**Hand-over after the visit to the grooming-supplies wholesaler**

They want a folding pet grooming table for mobile groomers, who carry it from a van into a customer's home, clip and brush a cat or dog on it, and pack up again. They expect to take 6,000 a year.

**Animal and working area**
- Dogs up to 40 kg, standing anywhere on the top and shifting about. A dog may also shove 100 N endways.
- At least 700 x 400 mm to stand on, 700 to 900 mm above the floor. Wet paws must not slip.
- Room underneath for 8 kg of bottles and clippers, within reach while working.

**Neck tether**
- It hangs from a point at least 500 mm above the top and 150 mm in from the edge, adjustable over at least 300 mm of height.
- It must hold a 150 N pull, from straight down to 45 degrees.
- It must come off, and also fit the groomers' older tables, whose tops are 18 to 25 mm thick.

**Carrying**
- One person sets it up and packs it without tools.
- Folded, with loose items off, it goes in a van rack slot of 900 x 550 x 140 mm. Nothing may swing open on the way.
- No more than 11 kg complete. Groomers climb stairs with it.

**Surroundings**
Water, shampoo, loose hair and daily wiping with disinfectant.

**Money and maker**
The works cost should stay under 60 euros. Our maker builds light metal furniture. He will not pay for tooling where a stocked item will do, and final assembly is two people at a bench.

The designer's answer:

## What the dog does to the table

A 40 kg dog weighs 392 N. I size the top for 500 N, because the dog shifts, the shelf for 100 N, and the tether for 200 N straight down. The harsh cases are:

- **Over one corner.** One foot takes 500 N.
- **Endways shove.** One leg frame may take all 100 N at the floor, up to 738 mm below its pivot.
- **Slanting lunge.** 150 N at 45 degrees on a tether point high above the edge bends its post far more than a straight pull does.

## Choosing the layout

| Question | Chosen | Rejected, and why |
|---|---|---|
| Legs | Two hinged end frames with knee braces | Crossed legs meet at mid-height, where the shelf must go |
| Folding | Pivots 32 and 43 mm below the board | Equal pivots: the legs are about 738 mm long and the pivots 686 mm apart, so the frames would meet at one level |
| Top | 18 mm MDF | 15 mm sags about 10 mm under 500 N at mid-span, against 6. Birch ply of the same thickness saves only 0.5 kg and costs about twice as much |
| Tether post | Clamped to a short edge | A socket in the board cannot fit older tables |
| Post wall | 1.5 mm | 1.0 mm reaches its proof stress in a slanting lunge |
| Knee lock | Past centre, with a spring latch | Past centre alone: laid on its back, the table's knees are pulled out of lock by their own weight |

The top is 810 x 485 mm, with its mat 790 mm above the floor. The feet touch down about 222 mm either side of the centreline. With 500 N on a long edge, 20 mm outside them, the tipping moment is 10 N m. Even without its basket the table weighs about 110 N, which holds back 24 N m. On a short edge, 43 mm outside the feet, the load gives 21 N m against 40. A 100 N shove outwards at the top adds 79 N m: a 40 kg dog at mid-table holds that down, one at the end does not.

## Frames that fold over each other

Each frame is a bow of 25 x 1.2 mm steel tube with two uprights welded on, 250 mm apart. A foot stands 106 mm outside its upright, so 500 N on one foot gives 53 N m. The tube's section modulus is 510 mm³, which makes 104 MPa against 235.

The left frame folds first, on to a rubber buffer. The right one lies across it. A spring clip rated at 50 N holds each, against about 10 N from the frame's weight.

## A knee that locks either way up

The links are 156 and 142 mm between pins. The knee stops 3 mm past the straight line, where the upper link's flange lands on the lower link's edge. A leaf spring's pip then drops into a hole in the lower link. A bar joins each pair of lower links, so one latch serves two knees and one hand works both.

The right frame has the shorter lever: its brace line passes 132 mm from the pivot, which is 727 mm above the floor. A 100 N shove therefore puts 100 x 727 / 132 = 551 N into its braces, 275 N each.

Folded, the left brace's end pins are 16.2 mm apart. The links bind at 156 - 142 = 14 mm, so the brackets must be placed accurately.

## Holding the tether

The post is 20 x 20 mm stainless tube, bent over the table. The snap hangs 219 mm from the post's axis and up to 615 mm above its sleeve, when the post's foot is level with the sleeve's lower end. A 150 N pull at 45 degrees gives 106 N x (0.615 + 0.219) m = 88 N m. With a modulus of about 596 mm³ that is 148 MPa, under the 205 MPa proof stress of 304. A 1.0 mm wall (425 mm³) would see 208.

The square sleeve stops the post from turning. At 2.5 N m the M8 lock screw presses with about 2,200 N. With friction of 0.15 on both sides, that holds about 660 N.

The snap clips round the 8 mm web between two slots in the post's underside, so there is no eye bolt to fit.

## A shelf that lifts out

The shelf is a welded wire basket, hung on two wire bails over the bows. 100 N spread over 642 mm gives 8 N m at mid-span. If rim, floor wires and side wire bend together, the side wire sees about 230 MPa. S235 would have no margin left, so the basket is S355.

## Pieces and how they are made

| Pieces | Material | Process | What it asks of the shape |
|---|---|---|---|
| Board | MDF | Routed, drilled, sealed | Round corners; 3 mm left over the pilot holes |
| Edge band | PVC | Extruded, bent warm | One section, one joint at the back |
| Brackets, links | S235, 2 and 2.5 mm | Press tools, powder coat | One thickness each; holes 0.3 mm over the pin for the coat |
| Brace bars | S235 flat, 15 x 3 mm | Sawn, welded across the lower links | Long enough to cover both links' edges |
| Knee spring | C45 | Stamped, hardened, tempered | Pip with 45 degree flanks |
| Bows, uprights | S235 tube | Mandrel bent; sawn and coped; welded | Bend radius of three diameters |
| Basket wires | S355 | Bent, resistance-welded | Wires cross and touch |
| Bails | S235 wire | Bent with open eyes, closed on the rim | Eyes that can be closed cold |
| Clamp body | A380 | Die cast, broached, tapped | Even walls, draft |
| Post | Stainless 304 | Punched, bent, polished | Slots clear of the bend |
| Noose | Webbing | Cut, folded, bar-tacked | A long sewn lap |

Stocked items need no tooling: ribbed rubber mat, ferrules, buffer, clips and posts, knob screws, steel clamp pad, swivel snap, slider, nylon saddles, plugs and fasteners.

## Putting it together

1. Glue on the mat, bed the edge band in sealant, and screw on the buffer, clips and leg brackets.
2. Weld and coat the frames, and the lower links with their bars; push on the ferrules.
3. Rivet the braces with their springs and brackets, then rivet them to the frames.
4. Bolt the frames into their brackets, with saddles either side of each tube. Screw the brace brackets to the board with the knees locked.
5. Weld the basket, close the bails round its rim, coat them together and hook the basket in.
6. Run the clamp screw through the body, then crimp the pad on its ball. Clamp the body on, slide in the plugged post, lock it with its knob and clip on the noose.

## Check against the brief

| Target | Verdict |
|---|---|
| 40 kg dog | Met: 104 MPa in the bow with 500 N on one foot |
| 700 x 400 mm to stand on | Met: 798 x 473 mm inside the band's lips, and 742 mm long clear of the clamp's jaw |
| 700 to 900 mm high | Met: 790 mm |
| Grip for wet paws | Ribbed rubber; to be tested |
| 8 kg underneath | Met with the load spread along the basket: about 230 MPa at 100 N, against 355. Reaching it with a hand on the dog is to be tried, as its rim is only 341 mm above the floor |
| 100 N shove | **Missed**: the table tips if the dog shoves outwards from the end, so the legs must splay further endways. 53 MPa in the uprights; the latch and the brace brackets' screws in the board are to be tested |
| Tether point | Met: 581 mm up, 201 mm in, 495 mm of travel |
| 150 N straight down | Met: the lock holds about 660 N, and the clamp sees 21 N m about its jaw's tip, against 66 from its screw |
| 150 N at 45 degrees | **Missed**: the clamp starts rocking at about 130 N at the latest, and sooner with the post fully raised |
| Comes off; fits tops of 18 to 25 mm | Met: one knob frees it, and it opens to 30 mm |
| No tools | Met: knobs, clips, hooks and knee latches, all worked by hand |
| 900 x 550 x 140 mm | Met: 810 x 492 x 122 mm |
| Nothing swings open | 50 N clips against about 10 N of weight; jolting in the van to be tested |
| 11 kg | **Missed**: estimated at 12.4 kg |
| Water and disinfectant | **Missed**: the frames are coated, but the board's seal isn't in the model yet and must be added, and the knee springs and leg clips are only blackened and must become stainless. Coats and seal, and wiping hair out of the mat's grooves, to be tested |
| 60 euros | Not costed; one latch per pair of knees and stocked parts serve it, but the change to ply adds cost. Before release the maker must price it, with tooling spread over 6,000 a year and bench time for two people |

The rocking is the price of a short jaw, and much of the mass is the MDF top, which alone weighs 5.2 kg. Birch ply of the same thickness would win back only 0.5 kg of the 1.4 kg excess; a thinner sheet would save more, but would need shorter screws. The top is sized for 500 N only, so giant breeds are excluded. First samples must also show:

- that the knee lets go at a comfortable push, estimated at 20 to 45 N;
- that the crimped pad still swivels;
- that repeated hard lunges do not bend the clamp's upper jaw at its root, where the casting is thick and may be porous.

All four misses hold up release, and the model below still has the short jaw, the unsealed MDF, the blackened springs and clips, and legs splayed by only 2 degrees. The clamp's upper jaw must become longer and wider, still leaving 700 mm to stand on, because a rocking post can come down on dog or groomer. The top must become 12 mm birch ply on shorter screws, which costs more but saves about 2 kg and, with its face grain lengthwise, sags no more than the MDF. That leaves roughly 10.5 kg with the bigger jaw, so the first table must be weighed; it holds back only 20 N m against the 10 N m of tipping.

design.py (build123d, millimetres) builds the pieces and their assembly, and ends with product, the parts list, where each made piece names the folder of its shop programs. Its other words: bodies: what moves as one, the first standing still; joins: how the copies of a body hold; joints: a tree, each at 0 in the pose drawn; stops: copies that meet at the end of a range; loops: pins that close a linkage; order: each copy with the way it comes from, and how far; show: about six seconds of the product at work; bends: pressed aside as the other moves; carries: the load of its use; yearly: how many are made in a year; spec: the ratings, loads, sizes and flows of such a product. Part 1 of 2:

FILE: design.py
"""Folding pet grooming table: top, two braced leg frames, wire basket, clamped arm and noose."""
from math import acos, asin, atan2, cos, degrees, pi, radians, sin, sqrt, tan

from build123d import *


# Top
TOP_L, TOP_W, TOP_R, HEIGHT = 810, 485, 28, 790
BOARD_T, MAT_T = 18, 2  # under the edge band
BAND_T, BAND_LIP, BAND_GAP = 1.5, 6, 0.1  # a channel whose lips close over mat and board
BAND_H = BOARD_T + MAT_T + 2 * BAND_T
GROOVE_PITCH, GROOVE_W, GROOVE_DEEP, GROOVES = 6, 2.4, 0.7, 133
PILOT_D, PILOT_DEEP, SCREW_HOLE = 3.2, 15, 5.3  # for 4.8 tapping screws
BUFFER_X, BUFFER_H, BUFFER_SEAT = 10, 25, 5.6  # the left bow folds on to it
CLIP_AT, CLIP_UP, POST_D, POST_H = 510, 18, 20, {"left": 22, "right": 55}  # each folded bow snaps into a spring clip on a post
CLIP_T, CLIP_W, CLIP_BASE, CLIP_MOUTH, CLIP_FLARE, CLIP_GRIP = 0.8, 19, 14, 20, 7, 0.3
UNDER = HEIGHT - MAT_T - BOARD_T

# Leg frames; the right one turns on lower pivots, so that it folds over the left one
TUBE_D, TUBE_WALL, SPLAY = 25, 1.2, 2
BOW_X, BOW_Z, BOW_FLAT, BOW_R, BOW_ANGLE = 355, 386, 280, 75, 87
UPRIGHT_Y, UPRIGHT_OVER, COPE_FROM = 125, 14, 6
PIVOT_DROP = {"left": 32, "right": 43}  # below the board
EYE_DROP = {"left": 197.5, "right": 192}  # from the pivot to the brace's rivet
PIVOT_D, PIVOT_HOLE, PIVOT_L, FORK_PLAY = 6, 6.3, 45, 0.5  # M6 bolts; holes and fork have room for the coat
SADDLE_D, SADDLE_T = 18, 2.5  # nylon saddles give the round tube flat faces to turn on
CAP_D, CAP_H, CAP_FLOOR, CAP_EDGE, CAP_BORE = 30, 30, 5, 4, 24
SHEET_T, CHEEK_W, CHEEK_H, CHEEK_R = 2, 32, 53, 13
WEB_L, WEB_W, WEB_SCREWS = 66, 22, 46  # the leg bracket's foot
BRACKET_W = TUBE_D + 2 * (SADDLE_T + SHEET_T) + FORK_PLAY

# Braces
UPPER_L, LOWER_L, LINK_W, LINK_T = 156, 142, 18, 2.5
UPPER_HEEL, UPPER_TOE, FLANGE_W = 8, 30, 9
PAST_CENTRE, ANCHOR_DROP = 3, 26  # the knee locks past centre
NOTCH_AT, NOTCH_W, NOTCH_DEEP, CORNER_R = 38, 10, 4, 1.5
BAR_AT, BAR_W, BAR_T = 52, 15, 3
RIVET_D, RIVET_HOLE, RIVET_PLAY, SPACER_T = 5, 5.3, 0.1, 3  # the holes have room for the coat
LEAF_T, LEAF_W, LEAF_NOSE, LEAF_TAIL = 0.8, 20, 35, 25  # a leaf spring between the links latches each brace; its other knee has a washer there
PIP_AT, PIP_D, PIP_H, PIP_OFF = 28, 4, 1.7, 1.3  # its pip snaps into the lower link, off centre so as to draw it on to the stop
LUG_L, LUG_FOOT, LUG_R, LUG_TIP, LUG_SHOULDER, LUG_SCREWS, LUG_SCREW_IN = 52, 26, 9, 14, 10, 32, 16
LOWER_Y = UPRIGHT_Y - TUBE_D / 2 - SADDLE_T  # outer faces of the lower link, upper link and lug
UPPER_Y = LOWER_Y - LINK_T - RIVET_PLAY - LEAF_T - SPACER_T
LUG_Y = UPPER_Y - SHEET_T - SPACER_T
KNEE_LOCK = asin(PAST_CENTRE / UPPER_L) + asin(PAST_CENTRE / LOWER_L)
FLANGE_UP = (LINK_W / 2 + UPPER_TOE * sin(KNEE_LOCK)) / cos(KNEE_LOCK)  # its toe lands on the lower link

# Basket
RIM_L, RIM_W, RIM_Z, RIM_R, RIM_D = 642, 330, 341, 8, 4.5
BASKET_DEEP, WALL_LEAN, WIRE_R, SET_DOWN = 26, 20, 6, 0.04  # welded wires sink into each other
CROSS_D, CROSS_PITCH, CROSS_WIRES = 2.3, 21, 30
LONG_W, LONG_D, LONG_EDGE, LONG_PITCH, LONG_WIRES, SIDE_DROP = 5, 2.5, 0.5, 98, 3, 21
SIDE_L = CROSS_WIRES * CROSS_PITCH - 10
BAIL_D, BAIL_W, BAIL_EYE_R, BAIL_EYE_ANGLE, BAIL_TAIL, BAIL_HOOK_ANGLE, BAIL_LIP = 4, 216, 5, 208, 9, 125, 22

# Clamp, measured from the upper edge of the top; the sleeve takes 20 x 20 square tube
ARM_OUT, SLEEVE_W, SLEEVE_UP, SLEEVE_DOWN, SLEEVE_BORE = 18, 30, 25, 58, 20.6
JAW_L, JAW_W, JAW_TIP, JAW_SLOPE, JAW_R, GUSSET_SLOPE = 62, 60, 11, 6, 8, 16
THROAT, CHIN_L, CHIN_W, CHIN_DOWN, CHIN_SLOPE, CHIN_WALL, SCREW_IN = 34, 42, 24, 51, 7.5, 4.5, 32  # lower jaw
RELIEF_L, BORE_R = 22, 1.5  # the upper jaw steps up over the edge band's lip
SKIN, DRAFT, CHANNEL_W, RIBS_W, CORE_R, ROOT = 3.5, 1.5, 26.6, 37, 1, 2.5  # both jaws are cored from below
THREAD, PITCH, LOCK_DOWN, BOSS_D, BOSS_L = 8, 1.25, 14, 16, 7.5  # M8 screws
SCREW_L, LOCK_L, HEX_AF, HEX_H = 48, 18, 13, 5.3  # the knobs' studs
BALL_D, NECK_D, NECK_L = 6, 4.4, 5  # the ball passes through the M8 thread and swivels in the pad
PAD_D, PAD_H, PAD_RIM, PAD_HUB, PAD_FLOOR, PAD_PLAY = 36, 7.5, 1.5, 8.6, 2.5, 0.3  # a steel cone, thickest round the ball
KNOB_D, KNOB_H, KNOB_WALL, KNOB_EDGE, KNOB_HUB, KNOB_FLUTES = 35, 17, 3, 8, 20, 6

# Arm and noose
ARM_W, ARM_WALL, ARM_EDGE, ARM_R, ARM_ANGLE = 20, 1.5, 2.5, 60, 85  # the wall bears the lock screw and the snap
ARM_Z, ARM_RISE, ARM_REACH = 673, 690, 270
SLOT_L, SLOT_W, SLOT_FIRST, SLOT_PITCH, SLOTS = 18, 12, 38, 26, 4  # wide enough for the snap to swing sideways
PLUG_GRIP = 0.25
HOOK_R, HOOK_WIRE, GATE, GATE_LEAN, SWIVEL_DOWN, EYE_BAR, EYE_WIRE = 7.5, 5, 6, 15, 31, 45, 2.6
STRAP_W, STRAP_T, STRAP_LAP, STRAP_NECK, LOOP_R, LOOP_ANGLE, NOOSE_TURN = 10, 1.5, 64, 140, 28, 6, 40
SLIDER_L, SLIDER_W, SLIDER_T, SLIDER_WALL = 25, 13, 4.6, 1.1  # it squeezes both strands by a fifth
LAYER, SLIDER_DOWN = STRAP_T + 0.1, STRAP_LAP + 0.2 + SLIDER_L

UP, DOWN = (Align.CENTER, Align.CENTER, Align.MIN), (Align.CENTER, Align.CENTER, Align.MAX)
SIDES = {"left": Location(), "right": Rot(0, 0, 180)}  # the right leg is laid out as the left one and turned round
FRAME = Pos(-BOW_X, 0, BOW_Z) * Rot(0, SPLAY, 0)
PIVOT_UP = {side: (UNDER - drop - BOW_Z) / cos(radians(SPLAY)) for side, drop in PIVOT_DROP.items()}


def spread(count, pitch):
    return [(i - (count - 1) / 2) * pitch for i in range(count)]


def toward(length, angle):
    return Vector(length * cos(angle), 0, length * sin(angle))


def slope(a, b):
    return atan2(b.Z - a.Z, b.X - a.X)


def knee_between(anchor, eye, way):
    span = (eye - anchor).length
    return anchor + toward(UPPER_L, slope(anchor, eye) + way * acos((UPPER_L**2 + span**2 - LOWER_L**2) / (2 * UPPER_L * span)))


# The four pins of each linkage, with the knee locked
PIVOT = {side: (FRAME * Pos(0, 0, up)).position for side, up in PIVOT_UP.items()}
EYE = {side: (FRAME * Pos(0, 0, up - EYE_DROP[side])).position for side, up in PIVOT_UP.items()}
SPAN = sqrt(UPPER_L**2 - PAST_CENTRE**2) + sqrt(LOWER_L**2 - PAST_CENTRE**2)
ANCHOR = {side: eye + toward(SPAN, asin((UNDER - ANCHOR_DROP - eye.Z) / SPAN)) for side, eye in EYE.items()}
KNEE = {side: knee_between(ANCHOR[side], EYE[side], 1) for side in SIDES}

# Folded, the left bow lies on the buffer and the right uprights on the left bow
LIE = {"left": asin((PIVOT_DROP["left"] - BUFFER_H - TUBE_D / 2) / PIVOT_UP["left"])}
LEFT_BOW = (SIDES["right"] * Pos(PIVOT["left"] + toward(PIVOT_UP["left"], LIE["left"]))).position
LIE["right"] = slope(PIVOT["right"], LEFT_BOW) - asin(TUBE_D / (LEFT_BOW - PIVOT["right"]).length)
FOLDED_EYE = {side: PIVOT[side] + toward(EYE_DROP[side], LIE[side]) for side in SIDES}
FOLDED_KNEE = {side: knee_between(ANCHOR[side], FOLDED_EYE[side], -1) for side in SIDES}
FOLD = {side: degrees(slope(FOLDED_EYE[side], FOLDED_KNEE[side]) - LIE[side] - slope(EYE[side], KNEE[side]) + slope(PIVOT[side], EYE[side])) % 360 for side in SIDES}  # the lower links' turn on the leg


def on(side, point, y=0):
    return (SIDES[side] * Pos(point) * Pos(0, y, 0)).position


BRACES = [(side, s) for side in SIDES for s in (-1, 1)]
LEG_SCREWS = [on(side, (PIVOT[side].X + x, 0, UNDER), s * UPRIGHT_Y) for side, s in BRACES for x in spread(2, WEB_SCREWS)]
BRACE_SCREWS = [on(side, (ANCHOR[side].X + x, 0, UNDER), s * (LUG_Y - LUG_SCREW_IN)) for side, s in BRACES for x in spread(2, LUG_SCREWS)]
BOW_LEAN = radians(90 - BOW_ANGLE)
CLIP_Y = {side: BOW_FLAT / 2 + BOW_R * cos(BOW_LEAN) + (CLIP_AT - up - BOW_R * (1 - sin(BOW_LEAN))) * tan(BOW_LEAN) for side, up in PIVOT_UP.items()}
POST = {side: SIDES[side] * Pos(PIVOT[side].X + CLIP_AT * cos(LIE[side]), s * CLIP_Y[side], UNDER) * Rot(0, 0, s * (90 - BOW_ANGLE)) * Rot(180, 0, 0) for side, s in zip(SIDES, (1, -1))}  # over the rear legs
PILOTS = [(p.X, p.Y) for p in LEG_SCREWS + BRACE_SCREWS + [post.position for post in POST.values()]] + [(BUFFER_X, 0)]
SLOT_AT = [SLOT_FIRST + i * SLOT_PITCH for i in range(SLOTS)]
ARM_TIP = Pos(0, 0, ARM_RISE) * Rot(0, -ARM_ANGLE, 0) * Pos(0, 0, ARM_REACH)


def bent(start, heading, rows):
    """A flat centre line: each row is a straight, then the radius and angle of a bend to the left."""
    with BuildLine() as line:
        at, way = Vector(start), Vector(heading)
        for straight, *bend in rows:
            at = Line(at, at + way * straight) @ 1
            if bend:
                arc = JernArc(at, way, *bend)
                at, way = arc @ 1, arc % 1
    return Wire(line.edges())


def u_line(width, depth, radius, plane, lean=0):
    """A wire that hangs from the rim at both ends."""
    top, floor = (width / 2 + RIM_D / 2 * tan(radians(lean)), RIM_D / 2), (width / 2 - depth * tan(radians(lean)), -depth)
    with BuildLine(plane) as line:
        FilletPolyline((-top[0], top[1]), (-floor[0], floor[1]), floor, top, radius=radius)
    return line.wire()


def ring_line(length, width, radius, gap):
    """Round a rectangle, from the middle of its back."""
    end, back = length / 2 - radius - gap / 2, length - 2 * radius
    return bent((-gap / 2, width / 2), (-1, 0), [(straight, radius, 90) for straight in (end, width - 2 * radius, back, width - 2 * radius)] + [(end,)])


def round_stock(path, d, wall=0):
    with BuildPart() as stock:
        with BuildSketch(Plane(path @ 0, z_dir=path % 0)):
            Circle(d / 2)
            if wall:
                Circle(d / 2 - wall, mode=Mode.SUBTRACT)
        sweep(path=path)
    return stock.part


def make_board():
    with BuildPart() as board:
        with BuildSketch():
            RectangleRounded(TOP_L - 2 * BAND_T, TOP_W - 2 * BAND_T, TOP_R - BAND_T)
        extrude(amount=BOARD_T)
        with Locations(*PILOTS):
            Cylinder(PILOT_D / 2, PILOT_DEEP, align=UP, mode=Mode.SUBTRACT)
    return board.part


def band_line():
    return ring_line(TOP_L, TOP_W, TOP_R, BAND_GAP)  # the ends are solvent-welded


def make_edge_band():
    path = band_line()
    with BuildPart() as band:
        with BuildSketch(Plane.YZ.offset(-BAND_GAP / 2)) as channel:
            with Locations(((TOP_W - BAND_LIP) / 2, 0)):
                Rectangle(BAND_LIP, BAND_H)
                with Locations((-BAND_T, 0)):
                    Rectangle(BAND_LIP, BAND_H - 2 * BAND_T, mode=Mode.SUBTRACT)
            fillet(channel.vertices().group_by(Axis.X)[-1], 0.6)
        sweep(path=path)
    return band.part


def bow_line():
    lean, splay = BOW_LEAN, radians(SPLAY)
    tilt = acos(cos(lean) * cos(splay))
    end_z = (CAP_FLOOR - CAP_EDGE) * cos(tilt) + (CAP_D / 2 - CAP_EDGE) * sin(tilt) + CAP_EDGE  # the cap's rim is on the floor
    leg = ((BOW_Z - end_z) / cos(splay) - BOW_R * (1 - sin(lean))) / cos(lean)
    start = (-BOW_FLAT / 2 - BOW_R * cos(lean) - leg * sin(lean), -BOW_R * (1 - sin(lean)) - leg * cos(lean))
    return Plane.YZ * bent(start, (sin(lean), cos(lean)), [(leg, BOW_R, -BOW_ANGLE), (BOW_FLAT, BOW_R, -BOW_ANGLE), (leg,)])


def make_bow():
    return round_stock(bow_line(), TUBE_D, TUBE_WALL)


def make_upright(side):
    with BuildPart() as upright:
        with BuildSketch(Plane.XY.offset(COPE_FROM)):
            Circle(TUBE_D / 2)
            Circle(TUBE_D / 2 - TUBE_WALL, mode=Mode.SUBTRACT)
        extrude(amount=PIVOT_UP[side] + UPRIGHT_OVER - COPE_FROM)
        with BuildSketch(Plane.XZ):
            Circle(TUBE_D / 2)  # cope for the bow
            with Locations((0, PIVOT_UP[side]), (0, PIVOT_UP[side] - EYE_DROP[side])):
                Circle(PIVOT_HOLE / 2)
        extrude(amount=TUBE_D, both=True, mode=Mode.SUBTRACT)
    return upright.part


def make_leg_bracket(side):
    with BuildPart() as bracket:
        with BuildSketch(Plane.YZ):
            with Locations((0, -CHEEK_H)):
                RectangleRounded(BRACKET_W, 2 * CHEEK_H, 2 * SHEET_T)
                RectangleRounded(BRACKET_W - 2 * SHEET_T, 2 * (CHEEK_H - SHEET_T), SHEET_T, mode=Mode.SUBTRACT)
        extrude(amount=CHEEK_W / 2, both=True)
        with BuildSketch(Plane.XZ):
            RectangleRounded(CHEEK_W, 2 * CHEEK_H, CHEEK_R)
            with Locations((0, -PIVOT_DROP[side])):
                Circle(PIVOT_HOLE / 2, mode=Mode.SUBTRACT)
        extrude(amount=BRACKET_W, both=True, mode=Mode.INTERSECT)
        with BuildSketch() as web:
            Rectangle(WEB_L, WEB_W)
            Rectangle(CHEEK_W, BRACKET_W - 4 * SHEET_T)
            fillet(web.vertices().filter_by(lambda v: abs(v.Y) < WEB_W / 2 + 0.1), SHEET_T / 2)
            with GridLocations(WEB_SCREWS, 1, 2, 1):
                Circle(SCREW_HOLE / 2, mode=Mode.SUBTRACT)
        extrude(amount=-SHEET_T)
    return bracket.part


def make_brace_bracket():
    with BuildPart() as bracket:
        with BuildSketch(Plane.YZ) as angle:
            Polygon((0, 0), (-LUG_FOOT, 0), (-LUG_FOOT, -LINK_T), (-LINK_T, -LINK_T), (-LINK_T, -ANCHOR_DROP - LUG_R), (0, -ANCHOR_DROP - LUG_R), align=None)
            fillet(angle.vertices().sort_by_distance((0, 0))[1], LINK_T)
            fillet(angle.vertices().sort_by_distance((0, 0))[0], 2 * LINK_T)
        extrude(amount=LUG_L / 2, both=True)
        with BuildSketch(Plane.XZ) as lug:
            shoulder, tip = -LUG_SHOULDER, -ANCHOR_DROP - LUG_R
            Polygon((-LUG_L / 2, 0), (-LUG_L / 2, shoulder), (-LUG_TIP / 2, tip), (LUG_TIP / 2, tip), (LUG_L / 2, shoulder), (LUG_L / 2, 0), align=None)
            fillet(lug.vertices().group_by(Axis.Y)[0], LUG_R)
            with Locations((0, -ANCHOR_DROP)):
                Circle(RIVET_HOLE / 2, mode=Mode.SUBTRACT)
        extrude(amount=LUG_FOOT, mode=Mode.INTERSECT)
        with Locations(*[(x, -LUG_SCREW_IN) for x in spread(2, LUG_SCREWS)]):
            Hole(SCREW_HOLE / 2)
    return bracket.part


def make_upper_link(hand):
    """An angle whose flange stops the knee; hand is the side that the flange points to."""
    with BuildPart() as link:
        with BuildSketch(Plane.YZ.offset(-UPPER_HEEL)) as angle:
            back, tip, top = -hand * SHEET_T, hand * (FLANGE_W - SHEET_T), FLANGE_UP + SHEET_T
            Polygon(*[(-LINK_W / 2, 0), (-LINK_W / 2, back), (top, back), (top, tip), (FLANGE_UP, tip), (FLANGE_UP, 0)][::hand], align=None)
            fillet(angle.vertices().sort_by_distance((FLANGE_UP, 0))[0], SHEET_T)
            fillet(angle.vertices().sort_by_distance((top, back))[0], 2 * SHEET_T)
        extrude(amount=UPPER_HEEL + UPPER_L + UPPER_TOE)
        with Locations((0, 0), (UPPER_L, 0)):
            Hole(RIVET_HOLE / 2)
    return link.part


def make_lower_link():
    with BuildPart() as link:
        with BuildSketch() as outline:
            with Locations((LOWER_L / 2, 0)):
                SlotCenterToCenter(LOWER_L, LINK_W)
            with Locations((NOTCH_AT, LINK_W / 2)):
                RectangleRounded(NOTCH_W, 2 * NOTCH_DEEP, CORNER_R, mode=Mode.SUBTRACT)
            fillet(outline.vertices().group_by(Axis.Y)[-1].sort_by(Axis.X)[1:3], CORNER_R)
            Circle(RIVET_HOLE / 2, mode=Mode.SUBTRACT)
            with Locations((PIP_AT, -PIP_OFF), (LOWER_L, 0)):
                Circle(PIVOT_HOLE / 2, mode=Mode.SUBTRACT)
        extrude(amount=LINK_T / 2, both=True)
    return link.part


def make_knee_spring():
    """At its free shape: seated, the pip is held 0.6 back. One edge lies along the upper link's flange, which keeps it from turning."""
    with BuildPart() as leaf:
        with BuildSketch():
            with Locations(((LEAF_NOSE - LEAF_TAIL) / 2, 0)):
                RectangleRounded(LEAF_NOSE + LEAF_TAIL, LEAF_W, CORNER_R)
            Circle(RIVET_HOLE / 2, mode=Mode.SUBTRACT)
        extrude(amount=LEAF_T)
        for z, mode in ((LEAF_T, Mode.ADD), (0, Mode.SUBTRACT)):
            with Locations((PIP_AT, 0, z)):
                Cone(PIP_D / 2 + PIP_H, PIP_D / 2, PIP_H, align=UP, mode=mode)
    return leaf.part


def make_brace_bar():
    with BuildPart() as bar:
        Box(BAR_W, BAR_T, 2 * LOWER_Y)
    return bar.part


def rim_line():
    return ring_line(RIM_L, RIM_W, RIM_R, 0.1)  # closed by a butt weld


def welded(a, b):
    """From axis to axis of two crossing wires."""
    return (a + b) / 2 - SET_DOWN


CROSS_W = RIM_W - 2 * welded(RIM_D, CROSS_D) / cos(radians(WALL_LEAN))
SIDE_Y = CROSS_W / 2 - SIDE_DROP * tan(radians(WALL_LEAN)) + welded(CROSS_D, LONG_D) / cos(radians(WALL_LEAN))


def cross_line():
    return u_line(CROSS_W, BASKET_DEEP, WIRE_R / 2, Plane.YZ, WALL_LEAN)


def long_line():
    return u_line(RIM_L - 2 * welded(RIM_D, LONG_D), BASKET_DEEP + welded(CROSS_D, LONG_D), WIRE_R, Plane.XZ)


def make_long_wire():
    path = long_line()
    with BuildPart() as wire:
        with BuildSketch(Plane(path @ 0, x_dir=(1, 0, 0), z_dir=path % 0)):
            RectangleRounded(LONG_D, LONG_W, LONG_EDGE)
        sweep(path=path)
    return wire.part


def make_side_wire():
    with BuildPart() as wire:
        with BuildSketch(Plane.YZ):
            RectangleRounded(LONG_D, LONG_W, LONG_EDGE)
        extrude(amount=SIDE_L / 2, both=True)
    return wire.part


BAIL_PULL = Vector(BOW_X - RIM_L / 2, 0, RIM_Z - BOW_Z)  # from the bow to the rim
BAIL_LEAN = atan2(BAIL_PULL.X, -BAIL_PULL.Z)
BAIL_HOOK_R, BAIL_DROP = (TUBE_D + BAIL_D) / 2, BAIL_PULL.length - (BAIL_EYE_R - (BAIL_D + RIM_D) / 2)
STEM_LEAN = asin((BAIL_HOOK_R - BAIL_EYE_R) / BAIL_DROP)


def bail_line(eye_angle=BAIL_EYE_ANGLE):
    """Hangs from the bow's axis along -z: eye, stem and hook each side, and a bar behind the bow."""
    up = Vector(sin(STEM_LEAN), cos(STEM_LEAN))
    with BuildLine() as side:
        stem = PolarLine(Vector(0, -BAIL_DROP) + Vector(up.Y, -up.X) * BAIL_EYE_R, BAIL_DROP * up.Y, direction=up)
        eye = JernArc(stem @ 0, -up, BAIL_EYE_R, -eye_angle)
        PolarLine(eye @ 1, BAIL_TAIL + BAIL_EYE_R * radians(BAIL_EYE_ANGLE - eye_angle), direction=eye % 1)
        hook = JernArc(stem @ 1, up, BAIL_HOOK_R, BAIL_HOOK_ANGLE)
    across = Vector(0, 0, BAIL_W / 2)
    start, lip = hook @ 1, hook @ 1 + (hook % 1) * BAIL_LIP
    bar = FilletPolyline(start - across, lip - across, lip + across, start + across, radius=WIRE_R)
    return Plane.XZ * Wire([*bar.edges(), *[Pos(s * across) * edge for s in (-1, 1) for edge in side.edges()]])


def make_bail(eye_angle=BAIL_EYE_ANGLE):
    return round_stock(bail_line(eye_angle), BAIL_D)


FRONT, BACK = ARM_OUT - SLEEVE_W / 2, ARM_OUT + SLEEVE_W / 2
GUSSET_TOP = Plane(Pos(FRONT + 1, 0, SLEEVE_UP) * Rot(0, -GUSSET_SLOPE, 0))
JAW_TOP = Plane(Pos(-JAW_L, 0, JAW_TIP) * Rot(0, -JAW_SLOPE, 0))

CHIN_TOP = Plane(Pos(0, 0, -THROAT) * Rot(0, -CHIN_SLOPE, 0))


def pocket(mouth, roof):
    """Cored from below, up to a sloping roof."""
    with BuildPart() as core:
        extrude(mouth, amount=SLEEVE_UP, dir=(0, 0, 1), taper=2 * DRAFT)
        split(bisect_by=roof, keep=Keep.BOTTOM)
        fillet(core.faces().sort_by(Axis.Z)[-1].edges(), CORE_R)
    return core.part


def jaw_relief():
    """The room for the edge band's lip, with a ramp on which the jaw rides over it."""
    with BuildPart() as relief:
        with BuildSketch(Plane.XZ):
            Polygon((-RELIEF_L, 0), (FRONT - ROOT + BAND_T, 0), (FRONT - ROOT, BAND_T), (-BAND_LIP - 1, BAND_T), align=None)
        extrude(amount=JAW_W, both=True)
    return relief.part


def clamp_casting():
    """Origin at the upper edge of the top."""
    with BuildPart() as body:
        with BuildSketch() as plan:
            half = [(-JAW_L, JAW_W / 2), (ARM_OUT - 3, JAW_W / 2), (BACK - 3, SLEEVE_W / 2 - 3)]
            Polygon(*[(x, -y) for x, y in half], *half[::-1], align=None)
            fillet(plan.vertices().filter_by(lambda v: v.X <= ARM_OUT), JAW_R)
        extrude(amount=SLEEVE_UP, taper=DRAFT)
        split(bisect_by=JAW_TOP, keep=Keep.BOTTOM)
        with BuildSketch(mode=Mode.PRIVATE) as ribs:
            half = [(-JAW_L + SKIN, RIBS_W / 2), (FRONT, RIBS_W / 2), (FRONT + JAW_R, SLEEVE_W / 2)]
            Polygon(*[(x, -y) for x, y in half], *half[::-1], align=None)
        with BuildPart():  # the ribs rise to the sleeve as gussets, and run out under the jaw's root
            extrude(ribs.sketch, amount=SLEEVE_UP, taper=DRAFT)
            extrude(ribs.sketch, amount=-2 * ROOT, taper=2 * DRAFT)
            split(bisect_by=GUSSET_TOP, keep=Keep.BOTTOM)
            with BuildSketch(Plane.XZ):
                Polygon((-JAW_L, 0), (FRONT - ROOT + BAND_T, 0), (FRONT + 3 * ROOT + BAND_T, -4 * ROOT), (-JAW_L, -4 * ROOT), align=None)
            extrude(amount=JAW_W, both=True, mode=Mode.SUBTRACT)
        with BuildSketch(mode=Mode.PRIVATE) as wings:
            offset(plan.sketch, -SKIN)
            Rectangle(4 * JAW_L, SLEEVE_W, mode=Mode.SUBTRACT)
            add(ribs.sketch, mode=Mode.SUBTRACT)
            fillet(wings.vertices().filter_by(lambda v: abs(v.Y) < RIBS_W / 2 + 0.1), 2)
        add([pocket(face, JAW_TOP.offset(-SKIN)) for face in wings.faces()], mode=Mode.SUBTRACT)
        add(jaw_relief(), mode=Mode.SUBTRACT)
        with BuildSketch(Plane.YZ.offset(-JAW_L)):
            RectangleRounded(CHANNEL_W, 2 * (JAW_TIP - SKIN + 1), 3)
        extrude(amount=JAW_L + FRONT + 2, taper=1, mode=Mode.SUBTRACT)
        with BuildSketch(Plane.XY.offset(JAW_TIP + 1)):  # a trough keeps the wall over the lower jaw even
            with Locations((FRONT - JAW_L / 2, 0)):
                RectangleRounded(JAW_L, CHIN_W, 3)
        trough = extrude(amount=SLEEVE_UP, taper=-DRAFT, mode=Mode.PRIVATE)
        add(trough.solid().fillet(CORE_R, trough.edges().group_by(Axis.Z)[0]), mode=Mode.SUBTRACT)
        with BuildPart():
            with BuildSketch(Plane.XY.offset(3 * ROOT - THROAT)):
                with Locations(((ARM_OUT - CHIN_L) / 2, 0)):
                    RectangleRounded(CHIN_L + ARM_OUT, CHIN_W, JAW_R)
            extrude(amount=THROAT - SLEEVE_DOWN - 3 * ROOT, taper=1)
            with BuildSketch(Plane.XZ) as sides:
                tip = -CHIN_L - 1
                Polygon((tip, 0), (tip, tip * tan(radians(CHIN_SLOPE)) - THROAT), (0, -THROAT), (FRONT + 3 * ROOT, 4 * ROOT - THROAT), align=None)
                fillet(sides.vertices().sort_by_distance((0, -THROAT))[0], 2 * ROOT)
                Polygon((tip, -CHIN_DOWN), (tip, -SLEEVE_DOWN), (FRONT - JAW_R, -SLEEVE_DOWN), (THREAD - SCREW_IN, -CHIN_DOWN), align=None)
            extrude(amount=CHIN_W, both=True, mode=Mode.SUBTRACT)
            with BuildSketch(Plane.XY.offset(-SLEEVE_DOWN), mode=Mode.PRIVATE) as hollow:
                with Locations(((THREAD - SCREW_IN + FRONT) / 2, 0)):
                    RectangleRounded(SCREW_IN - THREAD + FRONT, CHIN_W - 2 * CHIN_WALL, 3)
            add(pocket(hollow.sketch.face(), CHIN_TOP.offset(-SKIN)), mode=Mode.SUBTRACT)
        with BuildSketch() as sleeve:
            with Locations((ARM_OUT, 0)):
                RectangleRounded(SLEEVE_W, SLEEVE_W, 4)
        extrude(sleeve.sketch, amount=SLEEVE_UP, taper=DRAFT)
        extrude(sleeve.sketch, amount=-SLEEVE_DOWN, taper=1)
        with BuildSketch(Plane.YZ.offset(BACK - 1)):
            with Locations((0, -LOCK_DOWN)):
                Circle(BOSS_D / 2)
        extrude(amount=BOSS_L + 1, taper=DRAFT)
    return body.part


def make_clamp_body():
    with BuildPart() as body:
        add(clamp_casting())
        with BuildSketch():
            with Locations((ARM_OUT, 0)):
                RectangleRounded(SLEEVE_BORE, SLEEVE_BORE, BORE_R)
        extrude(amount=2 * SLEEVE_DOWN, both=True, mode=Mode.SUBTRACT)
        with Locations((-SCREW_IN, 0, -THROAT)):
            Cylinder(THREAD / 2, SLEEVE_DOWN, align=DOWN, mode=Mode.SUBTRACT)
        with Locations(Plane((ARM_OUT, 0, -LOCK_DOWN), z_dir=(1, 0, 0))):
            Cylinder(THREAD / 2, SLEEVE_W, align=UP, mode=Mode.SUBTRACT)
    return body.part


def arm_line():
    with BuildLine() as line:
        FilletPolyline((0, 0, 0), (0, 0, ARM_RISE), ARM_TIP.position, radius=ARM_R)
    return line.wire()


def make_arm():
    path = arm_line()
    with BuildPart() as arm:
        with BuildSketch():
            RectangleRounded(ARM_W, ARM_W, ARM_EDGE)
            RectangleRounded(ARM_W - 2 * ARM_WALL, ARM_W - 2 * ARM_WALL, ARM_EDGE - ARM_WALL, mode=Mode.SUBTRACT)
        sweep(path=path)
        with BuildSketch(Plane(ARM_TIP * Rot(0, 90, 0))):  # slots in the underside, for the snap
            with Locations(*[(x, 0) for x in SLOT_AT]):
                SlotOverall(SLOT_L, SLOT_W)
        extrude(amount=-ARM_W, mode=Mode.SUBTRACT)
    return arm.part


def noose_line():
    """Up over the swivel's bar, down round the loop and back up between the other two layers; all three are bar-tacked."""
    fold, flare, ease, spread_by = (EYE_WIRE + STRAP_T) / 2 + 0.2, radians(10), 10, radians(LOOP_ANGLE)
    ramp = (fold * cos(flare) - LAYER - ease * (1 - cos(flare))) / sin(flare)
    neck = (fold + ease) * sin(flare) + ramp * cos(flare)
    strand = (LOOP_R * cos(spread_by) - LAYER / 2 - ease * (1 - cos(spread_by))) / sin(spread_by)
    rows = [(STRAP_LAP - neck, ease, degrees(flare)), (ramp, fold, -180 - 2 * degrees(flare)), (ramp, ease, degrees(flare)), (STRAP_NECK - neck, ease, LOOP_ANGLE),
            (strand, LOOP_R, -180 - 2 * LOOP_ANGLE), (strand, ease, LOOP_ANGLE), (STRAP_NECK - neck,)]
    return Pos(0, -0.2) * bent((-LAYER, -STRAP_LAP), (0, 1), rows)


def make_noose():
    path = noose_line()
    with BuildPart() as noose:
        with BuildSketch(Plane(path @ 0, x_dir=(1, 0, 0), z_dir=path % 0)):
            Rectangle(STRAP_T, STRAP_W)
        sweep(path=path)
    return noose.part


# Bought parts
def make_mat():
    with BuildPart() as mat:
        with BuildSketch():
            RectangleRounded(TOP_L - 2 * BAND_T, TOP_W - 2 * BAND_T, TOP_R - BAND_T)
        extrude(amount=MAT_T)
        with BuildSketch(Plane.XZ):
            with GridLocations(GROOVE_PITCH, 1, GROOVES, 1):
                Polygon((-GROOVE_W / 2, MAT_T), (0, MAT_T - GROOVE_DEEP), (GROOVE_W / 2, MAT_T), align=None)
        extrude(amount=TOP_W / 2, both=True, mode=Mode.SUBTRACT)
    return mat.part


def make_foot_cap():
    with BuildPart() as cap:
        with Locations((0, 0, -CAP_FLOOR)):
            Cylinder(CAP_D / 2, CAP_H, align=UP)
        fillet(cap.edges().sort_by(Axis.Z)[0], CAP_EDGE)
        Cylinder(CAP_BORE / 2, CAP_H, align=UP, mode=Mode.SUBTRACT)
    return cap.part


def hex_bolt(length):
    with BuildPart() as bolt:
        with BuildSketch():
            RegularPolygon(HEX_AF / 2, 6, major_radius=False)
        extrude(amount=HEX_H)
        Cylinder(THREAD / 2, length, align=DOWN)
        chamfer(bolt.edges().sort_by(Axis.Z)[0], 0.6)
    return bolt.part


def make_knob():
    """Round the head of its stud, whose underside is at z = 0."""
    top = HEX_H + KNOB_WALL
    rim, lean = top - KNOB_H, KNOB_H * tan(radians(DRAFT))
    with BuildPart() as knob:
        with BuildSketch(Plane.XZ) as shell:
            inner, hub = KNOB_D / 2 - KNOB_WALL - 1, KNOB_HUB / 2
            Polygon((0, -KNOB_WALL), (hub - 0.3, -KNOB_WALL), (hub, HEX_H - 2), (inner - lean, HEX_H - 2), (inner, rim), (KNOB_D / 2, rim), (KNOB_D / 2 - lean, top), (0, top), align=None)
            fillet(shell.vertices().group_by(Axis.Y)[-1].sort_by(Axis.X)[-1], KNOB_EDGE)
            fillet(shell.vertices().filter_by(lambda v: abs(v.Y - HEX_H + 2) < 0.01), 1.2)
        revolve(axis=Axis.Z)
        with Locations((0, 0, rim)):
            with PolarLocations(KNOB_D / 2 + 4, KNOB_FLUTES):
                Cone(6, 6 + lean, KNOB_H, align=UP, mode=Mode.SUBTRACT)
        add(hex_bolt(LOCK_L), mode=Mode.SUBTRACT)
    return knob.part


def make_clamp_screw():
    with BuildPart() as screw:
        add(hex_bolt(SCREW_L))
        with Locations((0, 0, -SCREW_L)):
            Cylinder(NECK_D / 2, NECK_L, align=DOWN)
        with Locations((0, 0, -SCREW_L - NECK_L)):
            Sphere(BALL_D / 2)
    return screw.part


def make_clamp_pad():
    """As fitted: the mouth of its hub is crimped behind the screw's ball, which stays free to swivel."""
    with BuildPart() as pad:
        with BuildSketch(Plane.XZ):
            Polygon((0, 0), (PAD_D / 2, 0), (PAD_D / 2, PAD_RIM), (PAD_HUB / 2, PAD_FLOOR + BALL_D / 2), (PAD_HUB / 2, PAD_H), (0, PAD_H), align=None)
            with Locations((0, PAD_FLOOR + (BALL_D + PAD_PLAY) / 2)):
                SlotOverall(BALL_D + PAD_PLAY, BALL_D, rotation=90, mode=Mode.SUBTRACT)
        revolve(axis=Axis.Z)
    return pad.part


def make_slider():
    with BuildPart() as slider:
        with BuildSketch():
            RectangleRounded(SLIDER_T, SLIDER_W, SLIDER_WALL + 0.4)
            RectangleRounded(SLIDER_T - 2 * SLIDER_WALL, SLIDER_W - 2 * SLIDER_WALL, 0.4, mode=Mode.SUBTRACT)
        extrude(amount=SLIDER_L)
    return slider.part


def make_leg_clip():
    """At its free shape; it stands on z = 0, and the tube lies along x."""
    bore = TUBE_D / 2 - CLIP_GRIP
    neck = CLIP_UP + sqrt(bore**2 - CLIP_MOUTH**2 / 4)
    with BuildPart() as clip:
        with BuildSketch(Plane.YZ):
            for wall, mode in ((CLIP_T, Mode.ADD), (0, Mode.SUBTRACT)):
                half = [(CLIP_BASE / 2, CLIP_T - wall), (CLIP_BASE / 2, CLIP_UP), (CLIP_MOUTH / 2, neck), ((CLIP_MOUTH + CLIP_FLARE) / 2, neck + CLIP_FLARE)]
                Polygon(*[(y + wall, z) for y, z in half], *[(-y - wall, z) for y, z in half[::-1]], align=None, mode=mode)
                with Locations((0, CLIP_UP)):
                    Circle(bore + wall, mode=mode)
        extrude(amount=CLIP_W / 2, both=True)
        Cylinder(SCREW_HOLE / 2, CLIP_T, align=UP, mode=Mode.SUBTRACT)
    return clip.part


def make_saddle():
    """On the -y side of a tube along z."""
    with BuildPart() as saddle:
        with BuildSketch(Plane.XZ):
            Circle(SADDLE_D / 2)
            Circle(3.2, mode=Mode.SUBTRACT)
        extrude(amount=TUBE_D / 2 + SADDLE_T)
        Cylinder(TUBE_D / 2, 2 * SADDLE_D, mode=Mode.SUBTRACT)
    return saddle.part


def make_leg_bolt():
    with BuildPart() as bolt:
        with BuildSketch(Plane.XZ):
            with BuildLine():
                Polyline((2.1, 3.3), (0, 3.3), (0, -PIVOT_L), (PIVOT_D / 2, -PIVOT_L), (PIVOT_D / 2, 0), (5.25, 0), (5.25, 0.5))
                RadiusArc((5.25, 0.5), (2.1, 3.3), -5.6)
            make_face()
        revolve(axis=Axis.Z)
        with BuildSketch(Plane.XY.offset(3.3)):
            RegularPolygon(2, 6, major_radius=False)
        extrude(amount=-2.1, mode=Mode.SUBTRACT)
    return bolt.part


def make_leg_nut():
    with BuildPart() as nut:
        with BuildSketch():
            RegularPolygon(5, 6, major_radius=False)
        extrude(amount=5.2)
        Cylinder(4.5, 7, align=UP)
        Hole(PIVOT_D / 2)
    return nut.part


def make_ring(bore, outside, thick):
    with BuildPart() as ring:
        Cylinder(outside / 2, thick, align=UP)
        Hole(bore / 2)
    return ring.part


def make_rivet(d, grip):
    """Semi-tubular, as set."""
    with BuildPart() as rivet:
        with BuildSketch(Plane.XZ):
            with BuildLine():
                Polyline((0.92 * d, 0), (d / 2, 0), (d / 2, -grip), (0.8 * d, -grip))
                SagittaArc((0.8 * d, -grip), (0.35 * d, -grip), 0.2 * d)
                Polyline((0.35 * d, -grip), (0.35 * d, 0.3 * d - grip), (0, 0.4 * d - grip), (0, 0.3 * d))
                TangentArc((0, 0.3 * d), (0.92 * d, 0), tangent=(1, 0))
            make_face()
        revolve(axis=Axis.Z)
    return rivet.part


def make_screw(length):
    with BuildPart() as screw:
        with BuildSketch(Plane.XZ) as half:
            Polygon((0, -length), (0.5, -length), (2.4, 3.8 - length), (2.4, 0), (4.55, 0), (4.55, 4), (0, 4), align=None)
            fillet(half.vertices().sort_by_distance((5, 4))[0], 2)
        revolve(axis=Axis.Z)
        with Locations((0, 0, 4)):
            for turn in (0, 90):
                Box(4.8, 1, 4, rotation=(0, 0, turn), mode=Mode.SUBTRACT)
    return screw.part


def make_buffer():
    with BuildPart() as buffer:
        Cone(12.5, 10.5, BUFFER_H, align=UP)
        fillet(buffer.edges().sort_by(Axis.Z)[-1], 1.9)
        with Locations((0, 0, BUFFER_H)):
            CounterBoreHole(2.65, 5.5, BUFFER_H - BUFFER_SEAT)
    return buffer.part


def make_plug():
    inside = ARM_W - 2 * ARM_WALL
    with BuildPart() as plug:
        with BuildSketch():
            RectangleRounded(ARM_W, ARM_W, ARM_EDGE)
        extrude(amount=3)
        fillet(plug.edges().group_by(Axis.Z)[-1], 1.2)
        with BuildSketch():
            RectangleRounded(inside - 2.4, inside - 2.4, 0.5)
        extrude(amount=-11)
        with BuildSketch(*[Plane.XY.offset(-2.4 * i) for i in range(1, 5)]):
            RectangleRounded(inside + 2 * PLUG_GRIP, inside + 2 * PLUG_GRIP, ARM_EDGE - ARM_WALL + PLUG_GRIP)  # ribs that fold back in the tube
        extrude(amount=0.9)
        Box(inside - 4.8, inside - 4.8, 11, align=DOWN, mode=Mode.SUBTRACT)
    return plug.part


BARREL = Pos(-HOOK_R, 0, -1) * Rot(0, -GATE_LEAN, 0)  # the snap's bolt shuts against the hook's tip here


def make_snap_hook():
    with BuildPart() as hook:
        path = Plane.XZ * bent((-HOOK_R, -0.5), (0, 1), [(0.5, HOOK_R, -180 - GATE_LEAN), (SWIVEL_DOWN - 6,)])
        add(round_stock(path, HOOK_WIRE))
        with Locations(BARREL * Pos(0, 0, -GATE + 1)):
            Cylinder(3.2, 20, align=DOWN)
        with Locations((0, 0, -SWIVEL_DOWN)):
            Cylinder(4.2, 7, align=UP)
            Cylinder(1.55, 3, align=UP, mode=Mode.SUBTRACT)
        with Locations((0, 0, 3 - SWIVEL_DOWN)):
            Cylinder(2.4, 1.3, align=UP, mode=Mode.SUBTRACT)
        with Locations(BARREL):
            Cylinder(1.55, 13 + GATE, align=DOWN, mode=Mode.SUBTRACT)
        with Locations(BARREL * Pos(-2, 0, -9)):
            Box(4, 2.1, GATE + 2, align=DOWN, mode=Mode.SUBTRACT)
    return hook.part


def make_snap_bolt():
    with BuildPart() as bolt:
        Cylinder(1.5, 13, align=DOWN)
        with Locations(Pos(0, 0, -10) * Rot(0, -90, 0)):
            Cylinder(1, 6, align=UP)
        with Locations((-6, 0, -10)):
            Sphere(2.2)  # thumb stud
    return bolt.part


def make_snap_eye():
    high = EYE_BAR - SWIVEL_DOWN - EYE_WIRE / 2 - 0.2
    with BuildPart() as eye:
        with BuildLine(Plane.XZ) as ring:
            FilletPolyline(*[(x * (STRAP_W / 2 + 3), z) for x, z in ((-1, 0), (1, 0), (1, high), (-1, high))], radius=2.8, close=True)
        add(round_stock(ring.wire(), EYE_WIRE))
        with Locations((0, 0, high + 0.5)):
            Cylinder(1.5, EYE_BAR - SWIVEL_DOWN - high + 3, align=UP)
        with Locations((0, 0, EYE_BAR - SWIVEL_DOWN + 3)):
            Cylinder(2.3, 1.2, align=UP)
    return eye.part


def pin(side, point, y, way):
    """On a pivot's axis at y, with z along way * y."""
    return SIDES[side] * Plane(point + Vector(0, y, 0), x_dir=(1, 0, 0), z_dir=(0, way, 0)).location


def link(side, start, end, y):
    return SIDES[side] * Plane(start + Vector(0, y, 0), x_dir=end - start, z_dir=(0, 1, 0)).location


def facing(s):
    return Rot(0, 0, 90 - 90 * s)


CLAMP = Pos(TOP_L / 2, 0, HEIGHT)
ARM = Pos(TOP_L / 2 + ARM_OUT - (SLEEVE_BORE - ARM_W) / 2, 0, ARM_Z)
LOCK = Pos(ARM.position.X + ARM_W / 2 + LOCK_L, 0, HEIGHT - LOCK_DOWN) * Rot(0, 90, 0)
PAD = Pos(TOP_L / 2 - SCREW_IN, 0, UNDER) * Rot(180, 0, 0)
SCREW = PAD * Pos(0, 0, PAD_FLOOR + BALL_D / 2 + NECK_L + SCREW_L)
HANG = sqrt((HOOK_R - HOOK_WIRE / 2) ** 2 - ((SLOT_PITCH - SLOT_L) / 2) ** 2)  # the hook rides on the web's two edges
SNAP = Pos((ARM * ARM_TIP * Pos(ARM_WALL - ARM_W / 2 - HANG, 0, -SLOT_FIRST - SLOT_PITCH / 2)).position)
SWIVEL = SNAP * Pos(0, 0, -EYE_BAR) * Rot(0, 0, NOOSE_TURN)
BASKET = Pos(0, 0, RIM_Z)

if __name__ == "__main__":
    upright = {side: make_upright(side) for side in SIDES}
    bracket = {side: make_leg_bracket(side) for side in SIDES}
    upper = {hand: make_upper_link(hand) for hand in (-1, 1)}
    bow, cap, lug, lower, bar, bail, knob, plug = make_bow(), make_foot_cap(), make_brace_bracket(), make_lower_link(), make_brace_bar(), make_bail(), make_knob(), make_plug()
    cross, along = round_stock(cross_line(), CROSS_D), make_long_wire()
    brace_rivet, knee_rivet = make_rivet(RIVET_D, LINK_T + SPACER_T + SHEET_T), make_rivet(RIVET_D, LOWER_Y - UPPER_Y + SHEET_T)
    eye_rivet = make_rivet(PIVOT_D, RIVET_PLAY + LINK_T + SADDLE_T + TUBE_D)
    leaf, clip, saddle, bolt, nut, spacer, screw = make_knee_spring(), make_leg_clip(), make_saddle(), make_leg_bolt(), make_leg_nut(), make_ring(5.3, 12, SPACER_T), make_screw(16)
    feet = [Plane(bow_line() @ end, z_dir=(bow_line() % end) * (1 - 2 * end)).location for end in (0, 1)]
    assembly = Compound(children=[
        Pos(0, 0, UNDER) * make_board(),  # Board-1
        Pos(0, 0, HEIGHT - MAT_T) * make_mat(),  # Mat-1
        Pos(0, 0, (HEIGHT + UNDER) / 2) * make_edge_band(),  # Edge band-1
        Pos(BUFFER_X, 0, UNDER) * Rot(180, 0, 0) * make_buffer(),  # Buffer-1
        Pos(BUFFER_X, 0, UNDER - BUFFER_SEAT) * Rot(180, 0, 0) * make_screw(19),  # Buffer screw-1
        POST["left"] * make_ring(SCREW_HOLE, POST_D, POST_H["left"]),  # Short post-1
        POST["right"] * make_ring(SCREW_HOLE, POST_D, POST_H["right"]),  # Long post-1
        *[POST[side] * Pos(0, 0, POST_H[side]) * clip for side in SIDES],  # Leg clip
        POST["left"] * Pos(0, 0, POST_H["left"] + CLIP_T) * make_screw(35),  # Short post screw-1
        POST["right"] * Pos(0, 0, POST_H["right"] + CLIP_T) * make_screw(70),  # Long post screw-1
        *[Pos(on("left", (PIVOT["left"].X, s * UPRIGHT_Y, UNDER))) * bracket["left"] for s in (-1, 1)],  # Left leg bracket
        *[Pos(on("right", (PIVOT["right"].X, s * UPRIGHT_Y, UNDER))) * bracket["right"] for s in (-1, 1)],  # Right leg bracket
        *[SIDES[side] * Pos(ANCHOR[side].X, s * LUG_Y, UNDER) * facing(s) * lug for side, s in BRACES],  # Brace bracket
        *[Pos(at) * Pos(0, 0, -SHEET_T) * Rot(180, 0, 0) * screw for at in LEG_SCREWS],  # Board screw
        *[Pos(at) * Pos(0, 0, -LINK_T) * Rot(180, 0, 0) * screw for at in BRACE_SCREWS],  # Board screw
        *[SIDES[side] * FRAME * bow for side in SIDES],  # Bow
        *[SIDES["left"] * FRAME * Pos(0, s * UPRIGHT_Y, 0) * upright["left"] for s in (-1, 1)],  # Left upright
        *[SIDES["right"] * FRAME * Pos(0, s * UPRIGHT_Y, 0) * upright["right"] for s in (-1, 1)],  # Right upright
        *[SIDES[side] * FRAME * foot * cap for side in SIDES for foot in feet],  # Foot cap

        *[pin(side, PIVOT[side], s * (UPRIGHT_Y + BRACKET_W / 2), s) * bolt for side, s in BRACES],  # Leg bolt
        *[pin(side, PIVOT[side], s * (UPRIGHT_Y - BRACKET_W / 2), -s) * nut for side, s in BRACES],  # Leg nut
        *[SIDES[side] * FRAME * Pos(0, s * UPRIGHT_Y, PIVOT_UP[side]) * facing(way) * saddle for side, s in BRACES for way in (-1, 1)],  # Saddle
        *[SIDES[side] * FRAME * Pos(0, s * UPRIGHT_Y, PIVOT_UP[side] - EYE_DROP[side]) * facing(s) * saddle for side, s in BRACES],  # Saddle
        *[link(side, ANCHOR[side], KNEE[side], -UPPER_Y) * upper[-1] for side in SIDES],  # Upper link A
        *[link(side, ANCHOR[side], KNEE[side], UPPER_Y) * upper[1] for side in SIDES],  # Upper link B
        *[link(side, KNEE[side], EYE[side], s * (LOWER_Y - LINK_T / 2)) * lower for side, s in BRACES],  # Lower link
        *[link(side, KNEE[side], EYE[side], 0) * Pos(BAR_AT, (LINK_W + BAR_T) / 2) * bar for side in SIDES],  # Brace bar
        *[pin(side, ANCHOR[side], s * (LUG_Y - LINK_T), -s) * brace_rivet for side, s in BRACES],  # Brace rivet
        *[pin(side, KNEE[side], s * (UPPER_Y - SHEET_T), -s) * knee_rivet for side, s in BRACES],  # Knee rivet
        *[pin(side, EYE[side], s * (LOWER_Y - LINK_T - RIVET_PLAY), -s) * eye_rivet for side, s in BRACES],  # Eye rivet
        *[pin(side, at[side], s * y, s) * spacer for at, y in ((ANCHOR, LUG_Y), (KNEE, UPPER_Y)) for side, s in BRACES],  # Brace spacer
        *[link(side, ANCHOR[side], KNEE[side], UPPER_Y + SPACER_T) * Pos(UPPER_L, 0) * leaf for side in SIDES],  # Knee spring
        *[pin(side, KNEE[side], -UPPER_Y - SPACER_T, -1) * make_ring(5.3, 12, LEAF_T) for side in SIDES],  # Knee washer
        BASKET * round_stock(rim_line(), RIM_D),  # Basket rim-1
        *[BASKET * Pos(0, y, 0) * along for y in spread(LONG_WIRES, LONG_PITCH)],  # Long wire
        BASKET * Pos(0, SIDE_Y, -SIDE_DROP) * Rot(-WALL_LEAN, 0, 0) * make_side_wire(),  # Side wire-1
        *[BASKET * Pos(x, 0, 0) * cross for x in spread(CROSS_WIRES, CROSS_PITCH)],  # Cross wire
        *[SIDES[side] * Pos(-BOW_X, 0, BOW_Z) * Rot(0, -degrees(BAIL_LEAN), 0) * bail for side in SIDES],  # Bail
        CLAMP * make_clamp_body(),  # Clamp body-1
        SCREW * make_clamp_screw(),  # Clamp screw-1
        PAD * make_clamp_pad(),  # Clamp pad-1
        LOCK * hex_bolt(LOCK_L),  # Lock bolt-1
        SCREW * knob,  # Clamp knob-1
        LOCK * knob,  # Lock knob-1
        ARM * make_arm(),  # Arm-1
        *[ARM * end * plug for end in (Rot(180, 0, 0), ARM_TIP)],  # Arm plug
        SNAP * make_snap_hook(),  # Snap hook-1
        SNAP * BARREL * make_snap_bolt(),  # Snap bolt-1
        SWIVEL * make_snap_eye(),  # Snap eye-1
        SWIVEL * Plane.YZ.location * make_noose(),  # Noose-1
        SWIVEL * Rot(0, 0, 90) * Pos(LAYER / 2, 0, -SLIDER_DOWN) * make_slider(),  # Slider-1
    ])


def copies(name, first, last):
    return [f"{name}-{i}" for i in range(first, last + 1)]


def made(name, material, finish, **more):
    return {name: {"folder": name.lower().replace(" ", "_"), "material": material, "finish": finish, **more}}


def thread(male, start, end):
    return {"male": male, "d": THREAD, "pitch": PITCH, "from": start, "to": end}


def put(*names, way=None, travel=60, **more):
    return {"put": list(names), **({"from": list(way), "travel": travel} if way else {}), **more}


BLACK, S235, S355, STAINLESS = "#17161c paint", "mild steel S235", "structural steel S355", "stainless steel 304"
SNAP_UNIT = {"bought": "swivel bolt snap 56 mm, hook 5, eye 13, 250 N working and 800 N breaking load", "material": "zinc", "finish": "chrome"}
CLAMP_UNIT, LOCK_UNIT = {"bought": "knob screw 35, M8 x 45 with ball end 6"}, {"bought": "knob screw 35, M8 x 15"}
GRIP, NYLON = ({"material": material, "finish": "black plastic"} for material in ("PA6-GF30", "pa66"))
STEEL = {"material": "zinc steel", "finish": "zinc steel"}
pieces = {
    **made("Board", "MDF", "MDF"),
    **made("Edge band", "PVC", "#17161c plastic", flexible=True),
    **made("Knee spring", "steel C45", "blackened steel", flexible=True),
    **made("Clamp body", "aluminium A380", BLACK, threads=[thread(False, [-SCREW_IN, 0, -THROAT], [-SCREW_IN, 0, -CHIN_DOWN]), thread(False, [ARM_OUT + SLEEVE_BORE / 2, 0, -LOCK_DOWN], [BACK + BOSS_L, 0, -LOCK_DOWN])]),
    **made("Arm", STAINLESS, "polished stainless steel"),
    **made("Noose", "fabric", "black fabric", flexible=True),
    **made("Bail", S235, BLACK, set=True),
    "Mat": {"bought": "ribbed rubber matting 2 mm, from the roll, trimmed with the board", "material": "rubber", "finish": "#3a3940 rubber"},
    "Foot cap": {"bought": "rubber ferrule for tube 25, with a steel disc in its floor", "material": "rubber", "finish": "black rubber"},
    "Buffer": {"bought": "screw-on rubber buffer 25 x 25", "material": "rubber", "finish": "black rubber", "grams": 11},
    "Leg clip": {"bought": "spring steel tool clip for tube 25, black, 50 N", "material": "spring steel", "finish": "blackened steel", "flexible": True},
    "Short post": {"bought": "spacer sleeve 5.3 x 20 x 22, nylon", **NYLON},
    "Long post": {"bought": "spacer sleeve 5.3 x 20 x 55, nylon", **NYLON},
    "Short post screw": {"bought": "TAPPING 4.8x35"},
    "Long post screw": {"bought": "TAPPING 4.8x70"},
    "Buffer screw": {"bought": "TAPPING 4.8x19"},
    "Board screw": {"bought": "TAPPING 4.8x16"},
    "Leg bolt": {"bought": "ISO7380 M6x45", "finish": "zinc steel"},
    "Leg nut": {"bought": "ISO7040 M6"},
    "Knee washer": {"bought": "plastic washer M5, 5.3 x 12 x 0.8, nylon", **NYLON},
    "Saddle": {"bought": "saddle washer M6 for tube 25, 18 x 2.5, nylon", **NYLON},
    "Brace spacer": {"bought": "plastic washer M5, 5.3 x 12 x 3, nylon", **NYLON},
    "Brace rivet": {"bought": "semi-tubular steel rivet 5 x 11, rolled over", "set": True, **STEEL},
    "Knee rivet": {"bought": "semi-tubular steel rivet 5 x 12, rolled over", "set": True, **STEEL},
    "Eye rivet": {"bought": "semi-tubular steel rivet 6 x 34, black zinc, rolled over", "set": True, **STEEL, "finish": "blackened steel"},
    "Clamp knob": {**CLAMP_UNIT, **GRIP},
    "Clamp screw": {**CLAMP_UNIT, **STEEL, "threads": [thread(True, [0, 0, -SCREW_L], [0, 0, -KNOB_WALL])]},
    "Clamp pad": {"bought": "cold-formed steel swivel pad 36 for ball 6, 3500 N", **STEEL},
    "Lock knob": {**LOCK_UNIT, **GRIP},
    "Lock bolt": {**LOCK_UNIT, **STEEL, "threads": [thread(True, [0, 0, -LOCK_L], [0, 0, -KNOB_WALL])]},
    "Arm plug": {"bought": "tube end plug or cap, plug for tube 20 x 20 x 1-2", "material": "polyethylene", "finish": "black plastic", "flexible": True},
    "Snap hook": SNAP_UNIT, "Snap bolt": SNAP_UNIT, "Snap eye": SNAP_UNIT,
    "Slider": {"bought": "sleeve slider for webbing 10, 25 long", "material": "aluminium", "finish": "aluminium"},
}
for name in ("Left leg bracket", "Right leg bracket", "Brace bracket", "Upper link A", "Upper link B", "Lower link", "Brace bar", "Bow", "Left upright", "Right upright"):
    pieces.update(made(name, S235, BLACK))
for name in ("Basket rim", "Cross wire", "Long wire", "Side wire"):
    pieces.update(made(name, S355, BLACK))

# The basket is lifted a little, its bails are swung in, and it slides out to the front
BASKET_LIFT, BAILS_IN, BASKET_OUT = {"basket.turn": 1.2}, {"left bail": 75, "right bail": 75}, {"basket.slide": 480}
CROSS, LONG = copies("Cross wire", 1, CROSS_WIRES), copies("Long wire", 1, LONG_WIRES)
bodies = {"top": ["Board-1"]}
joins = [["Mat-1", "Board-1", "glue"], ["Edge band-1", "Board-1", "glue"], ["Edge band-1", "Mat-1", "glue"]]  # the band is bedded in sealant, which fills the grooves under its lip
joints, loops, stops = [], [], []
order = [put("Board-1"), put("Mat-1", way=(0, 0, 1)), put("Edge band-1", in_place="wound"),
         put("Buffer-1", "Short post-1", "Long post-1", *copies("Left leg bracket", 1, 2), *copies("Right leg bracket", 1, 2), way=(0, 0, -1)), put(*copies("Leg clip", 1, 2), way=(0, 0, -1)),
         put("Buffer screw-1", "Short post screw-1", "Long post screw-1", *copies("Board screw", 1, 8), way=(0, 0, -1), travel=100)]
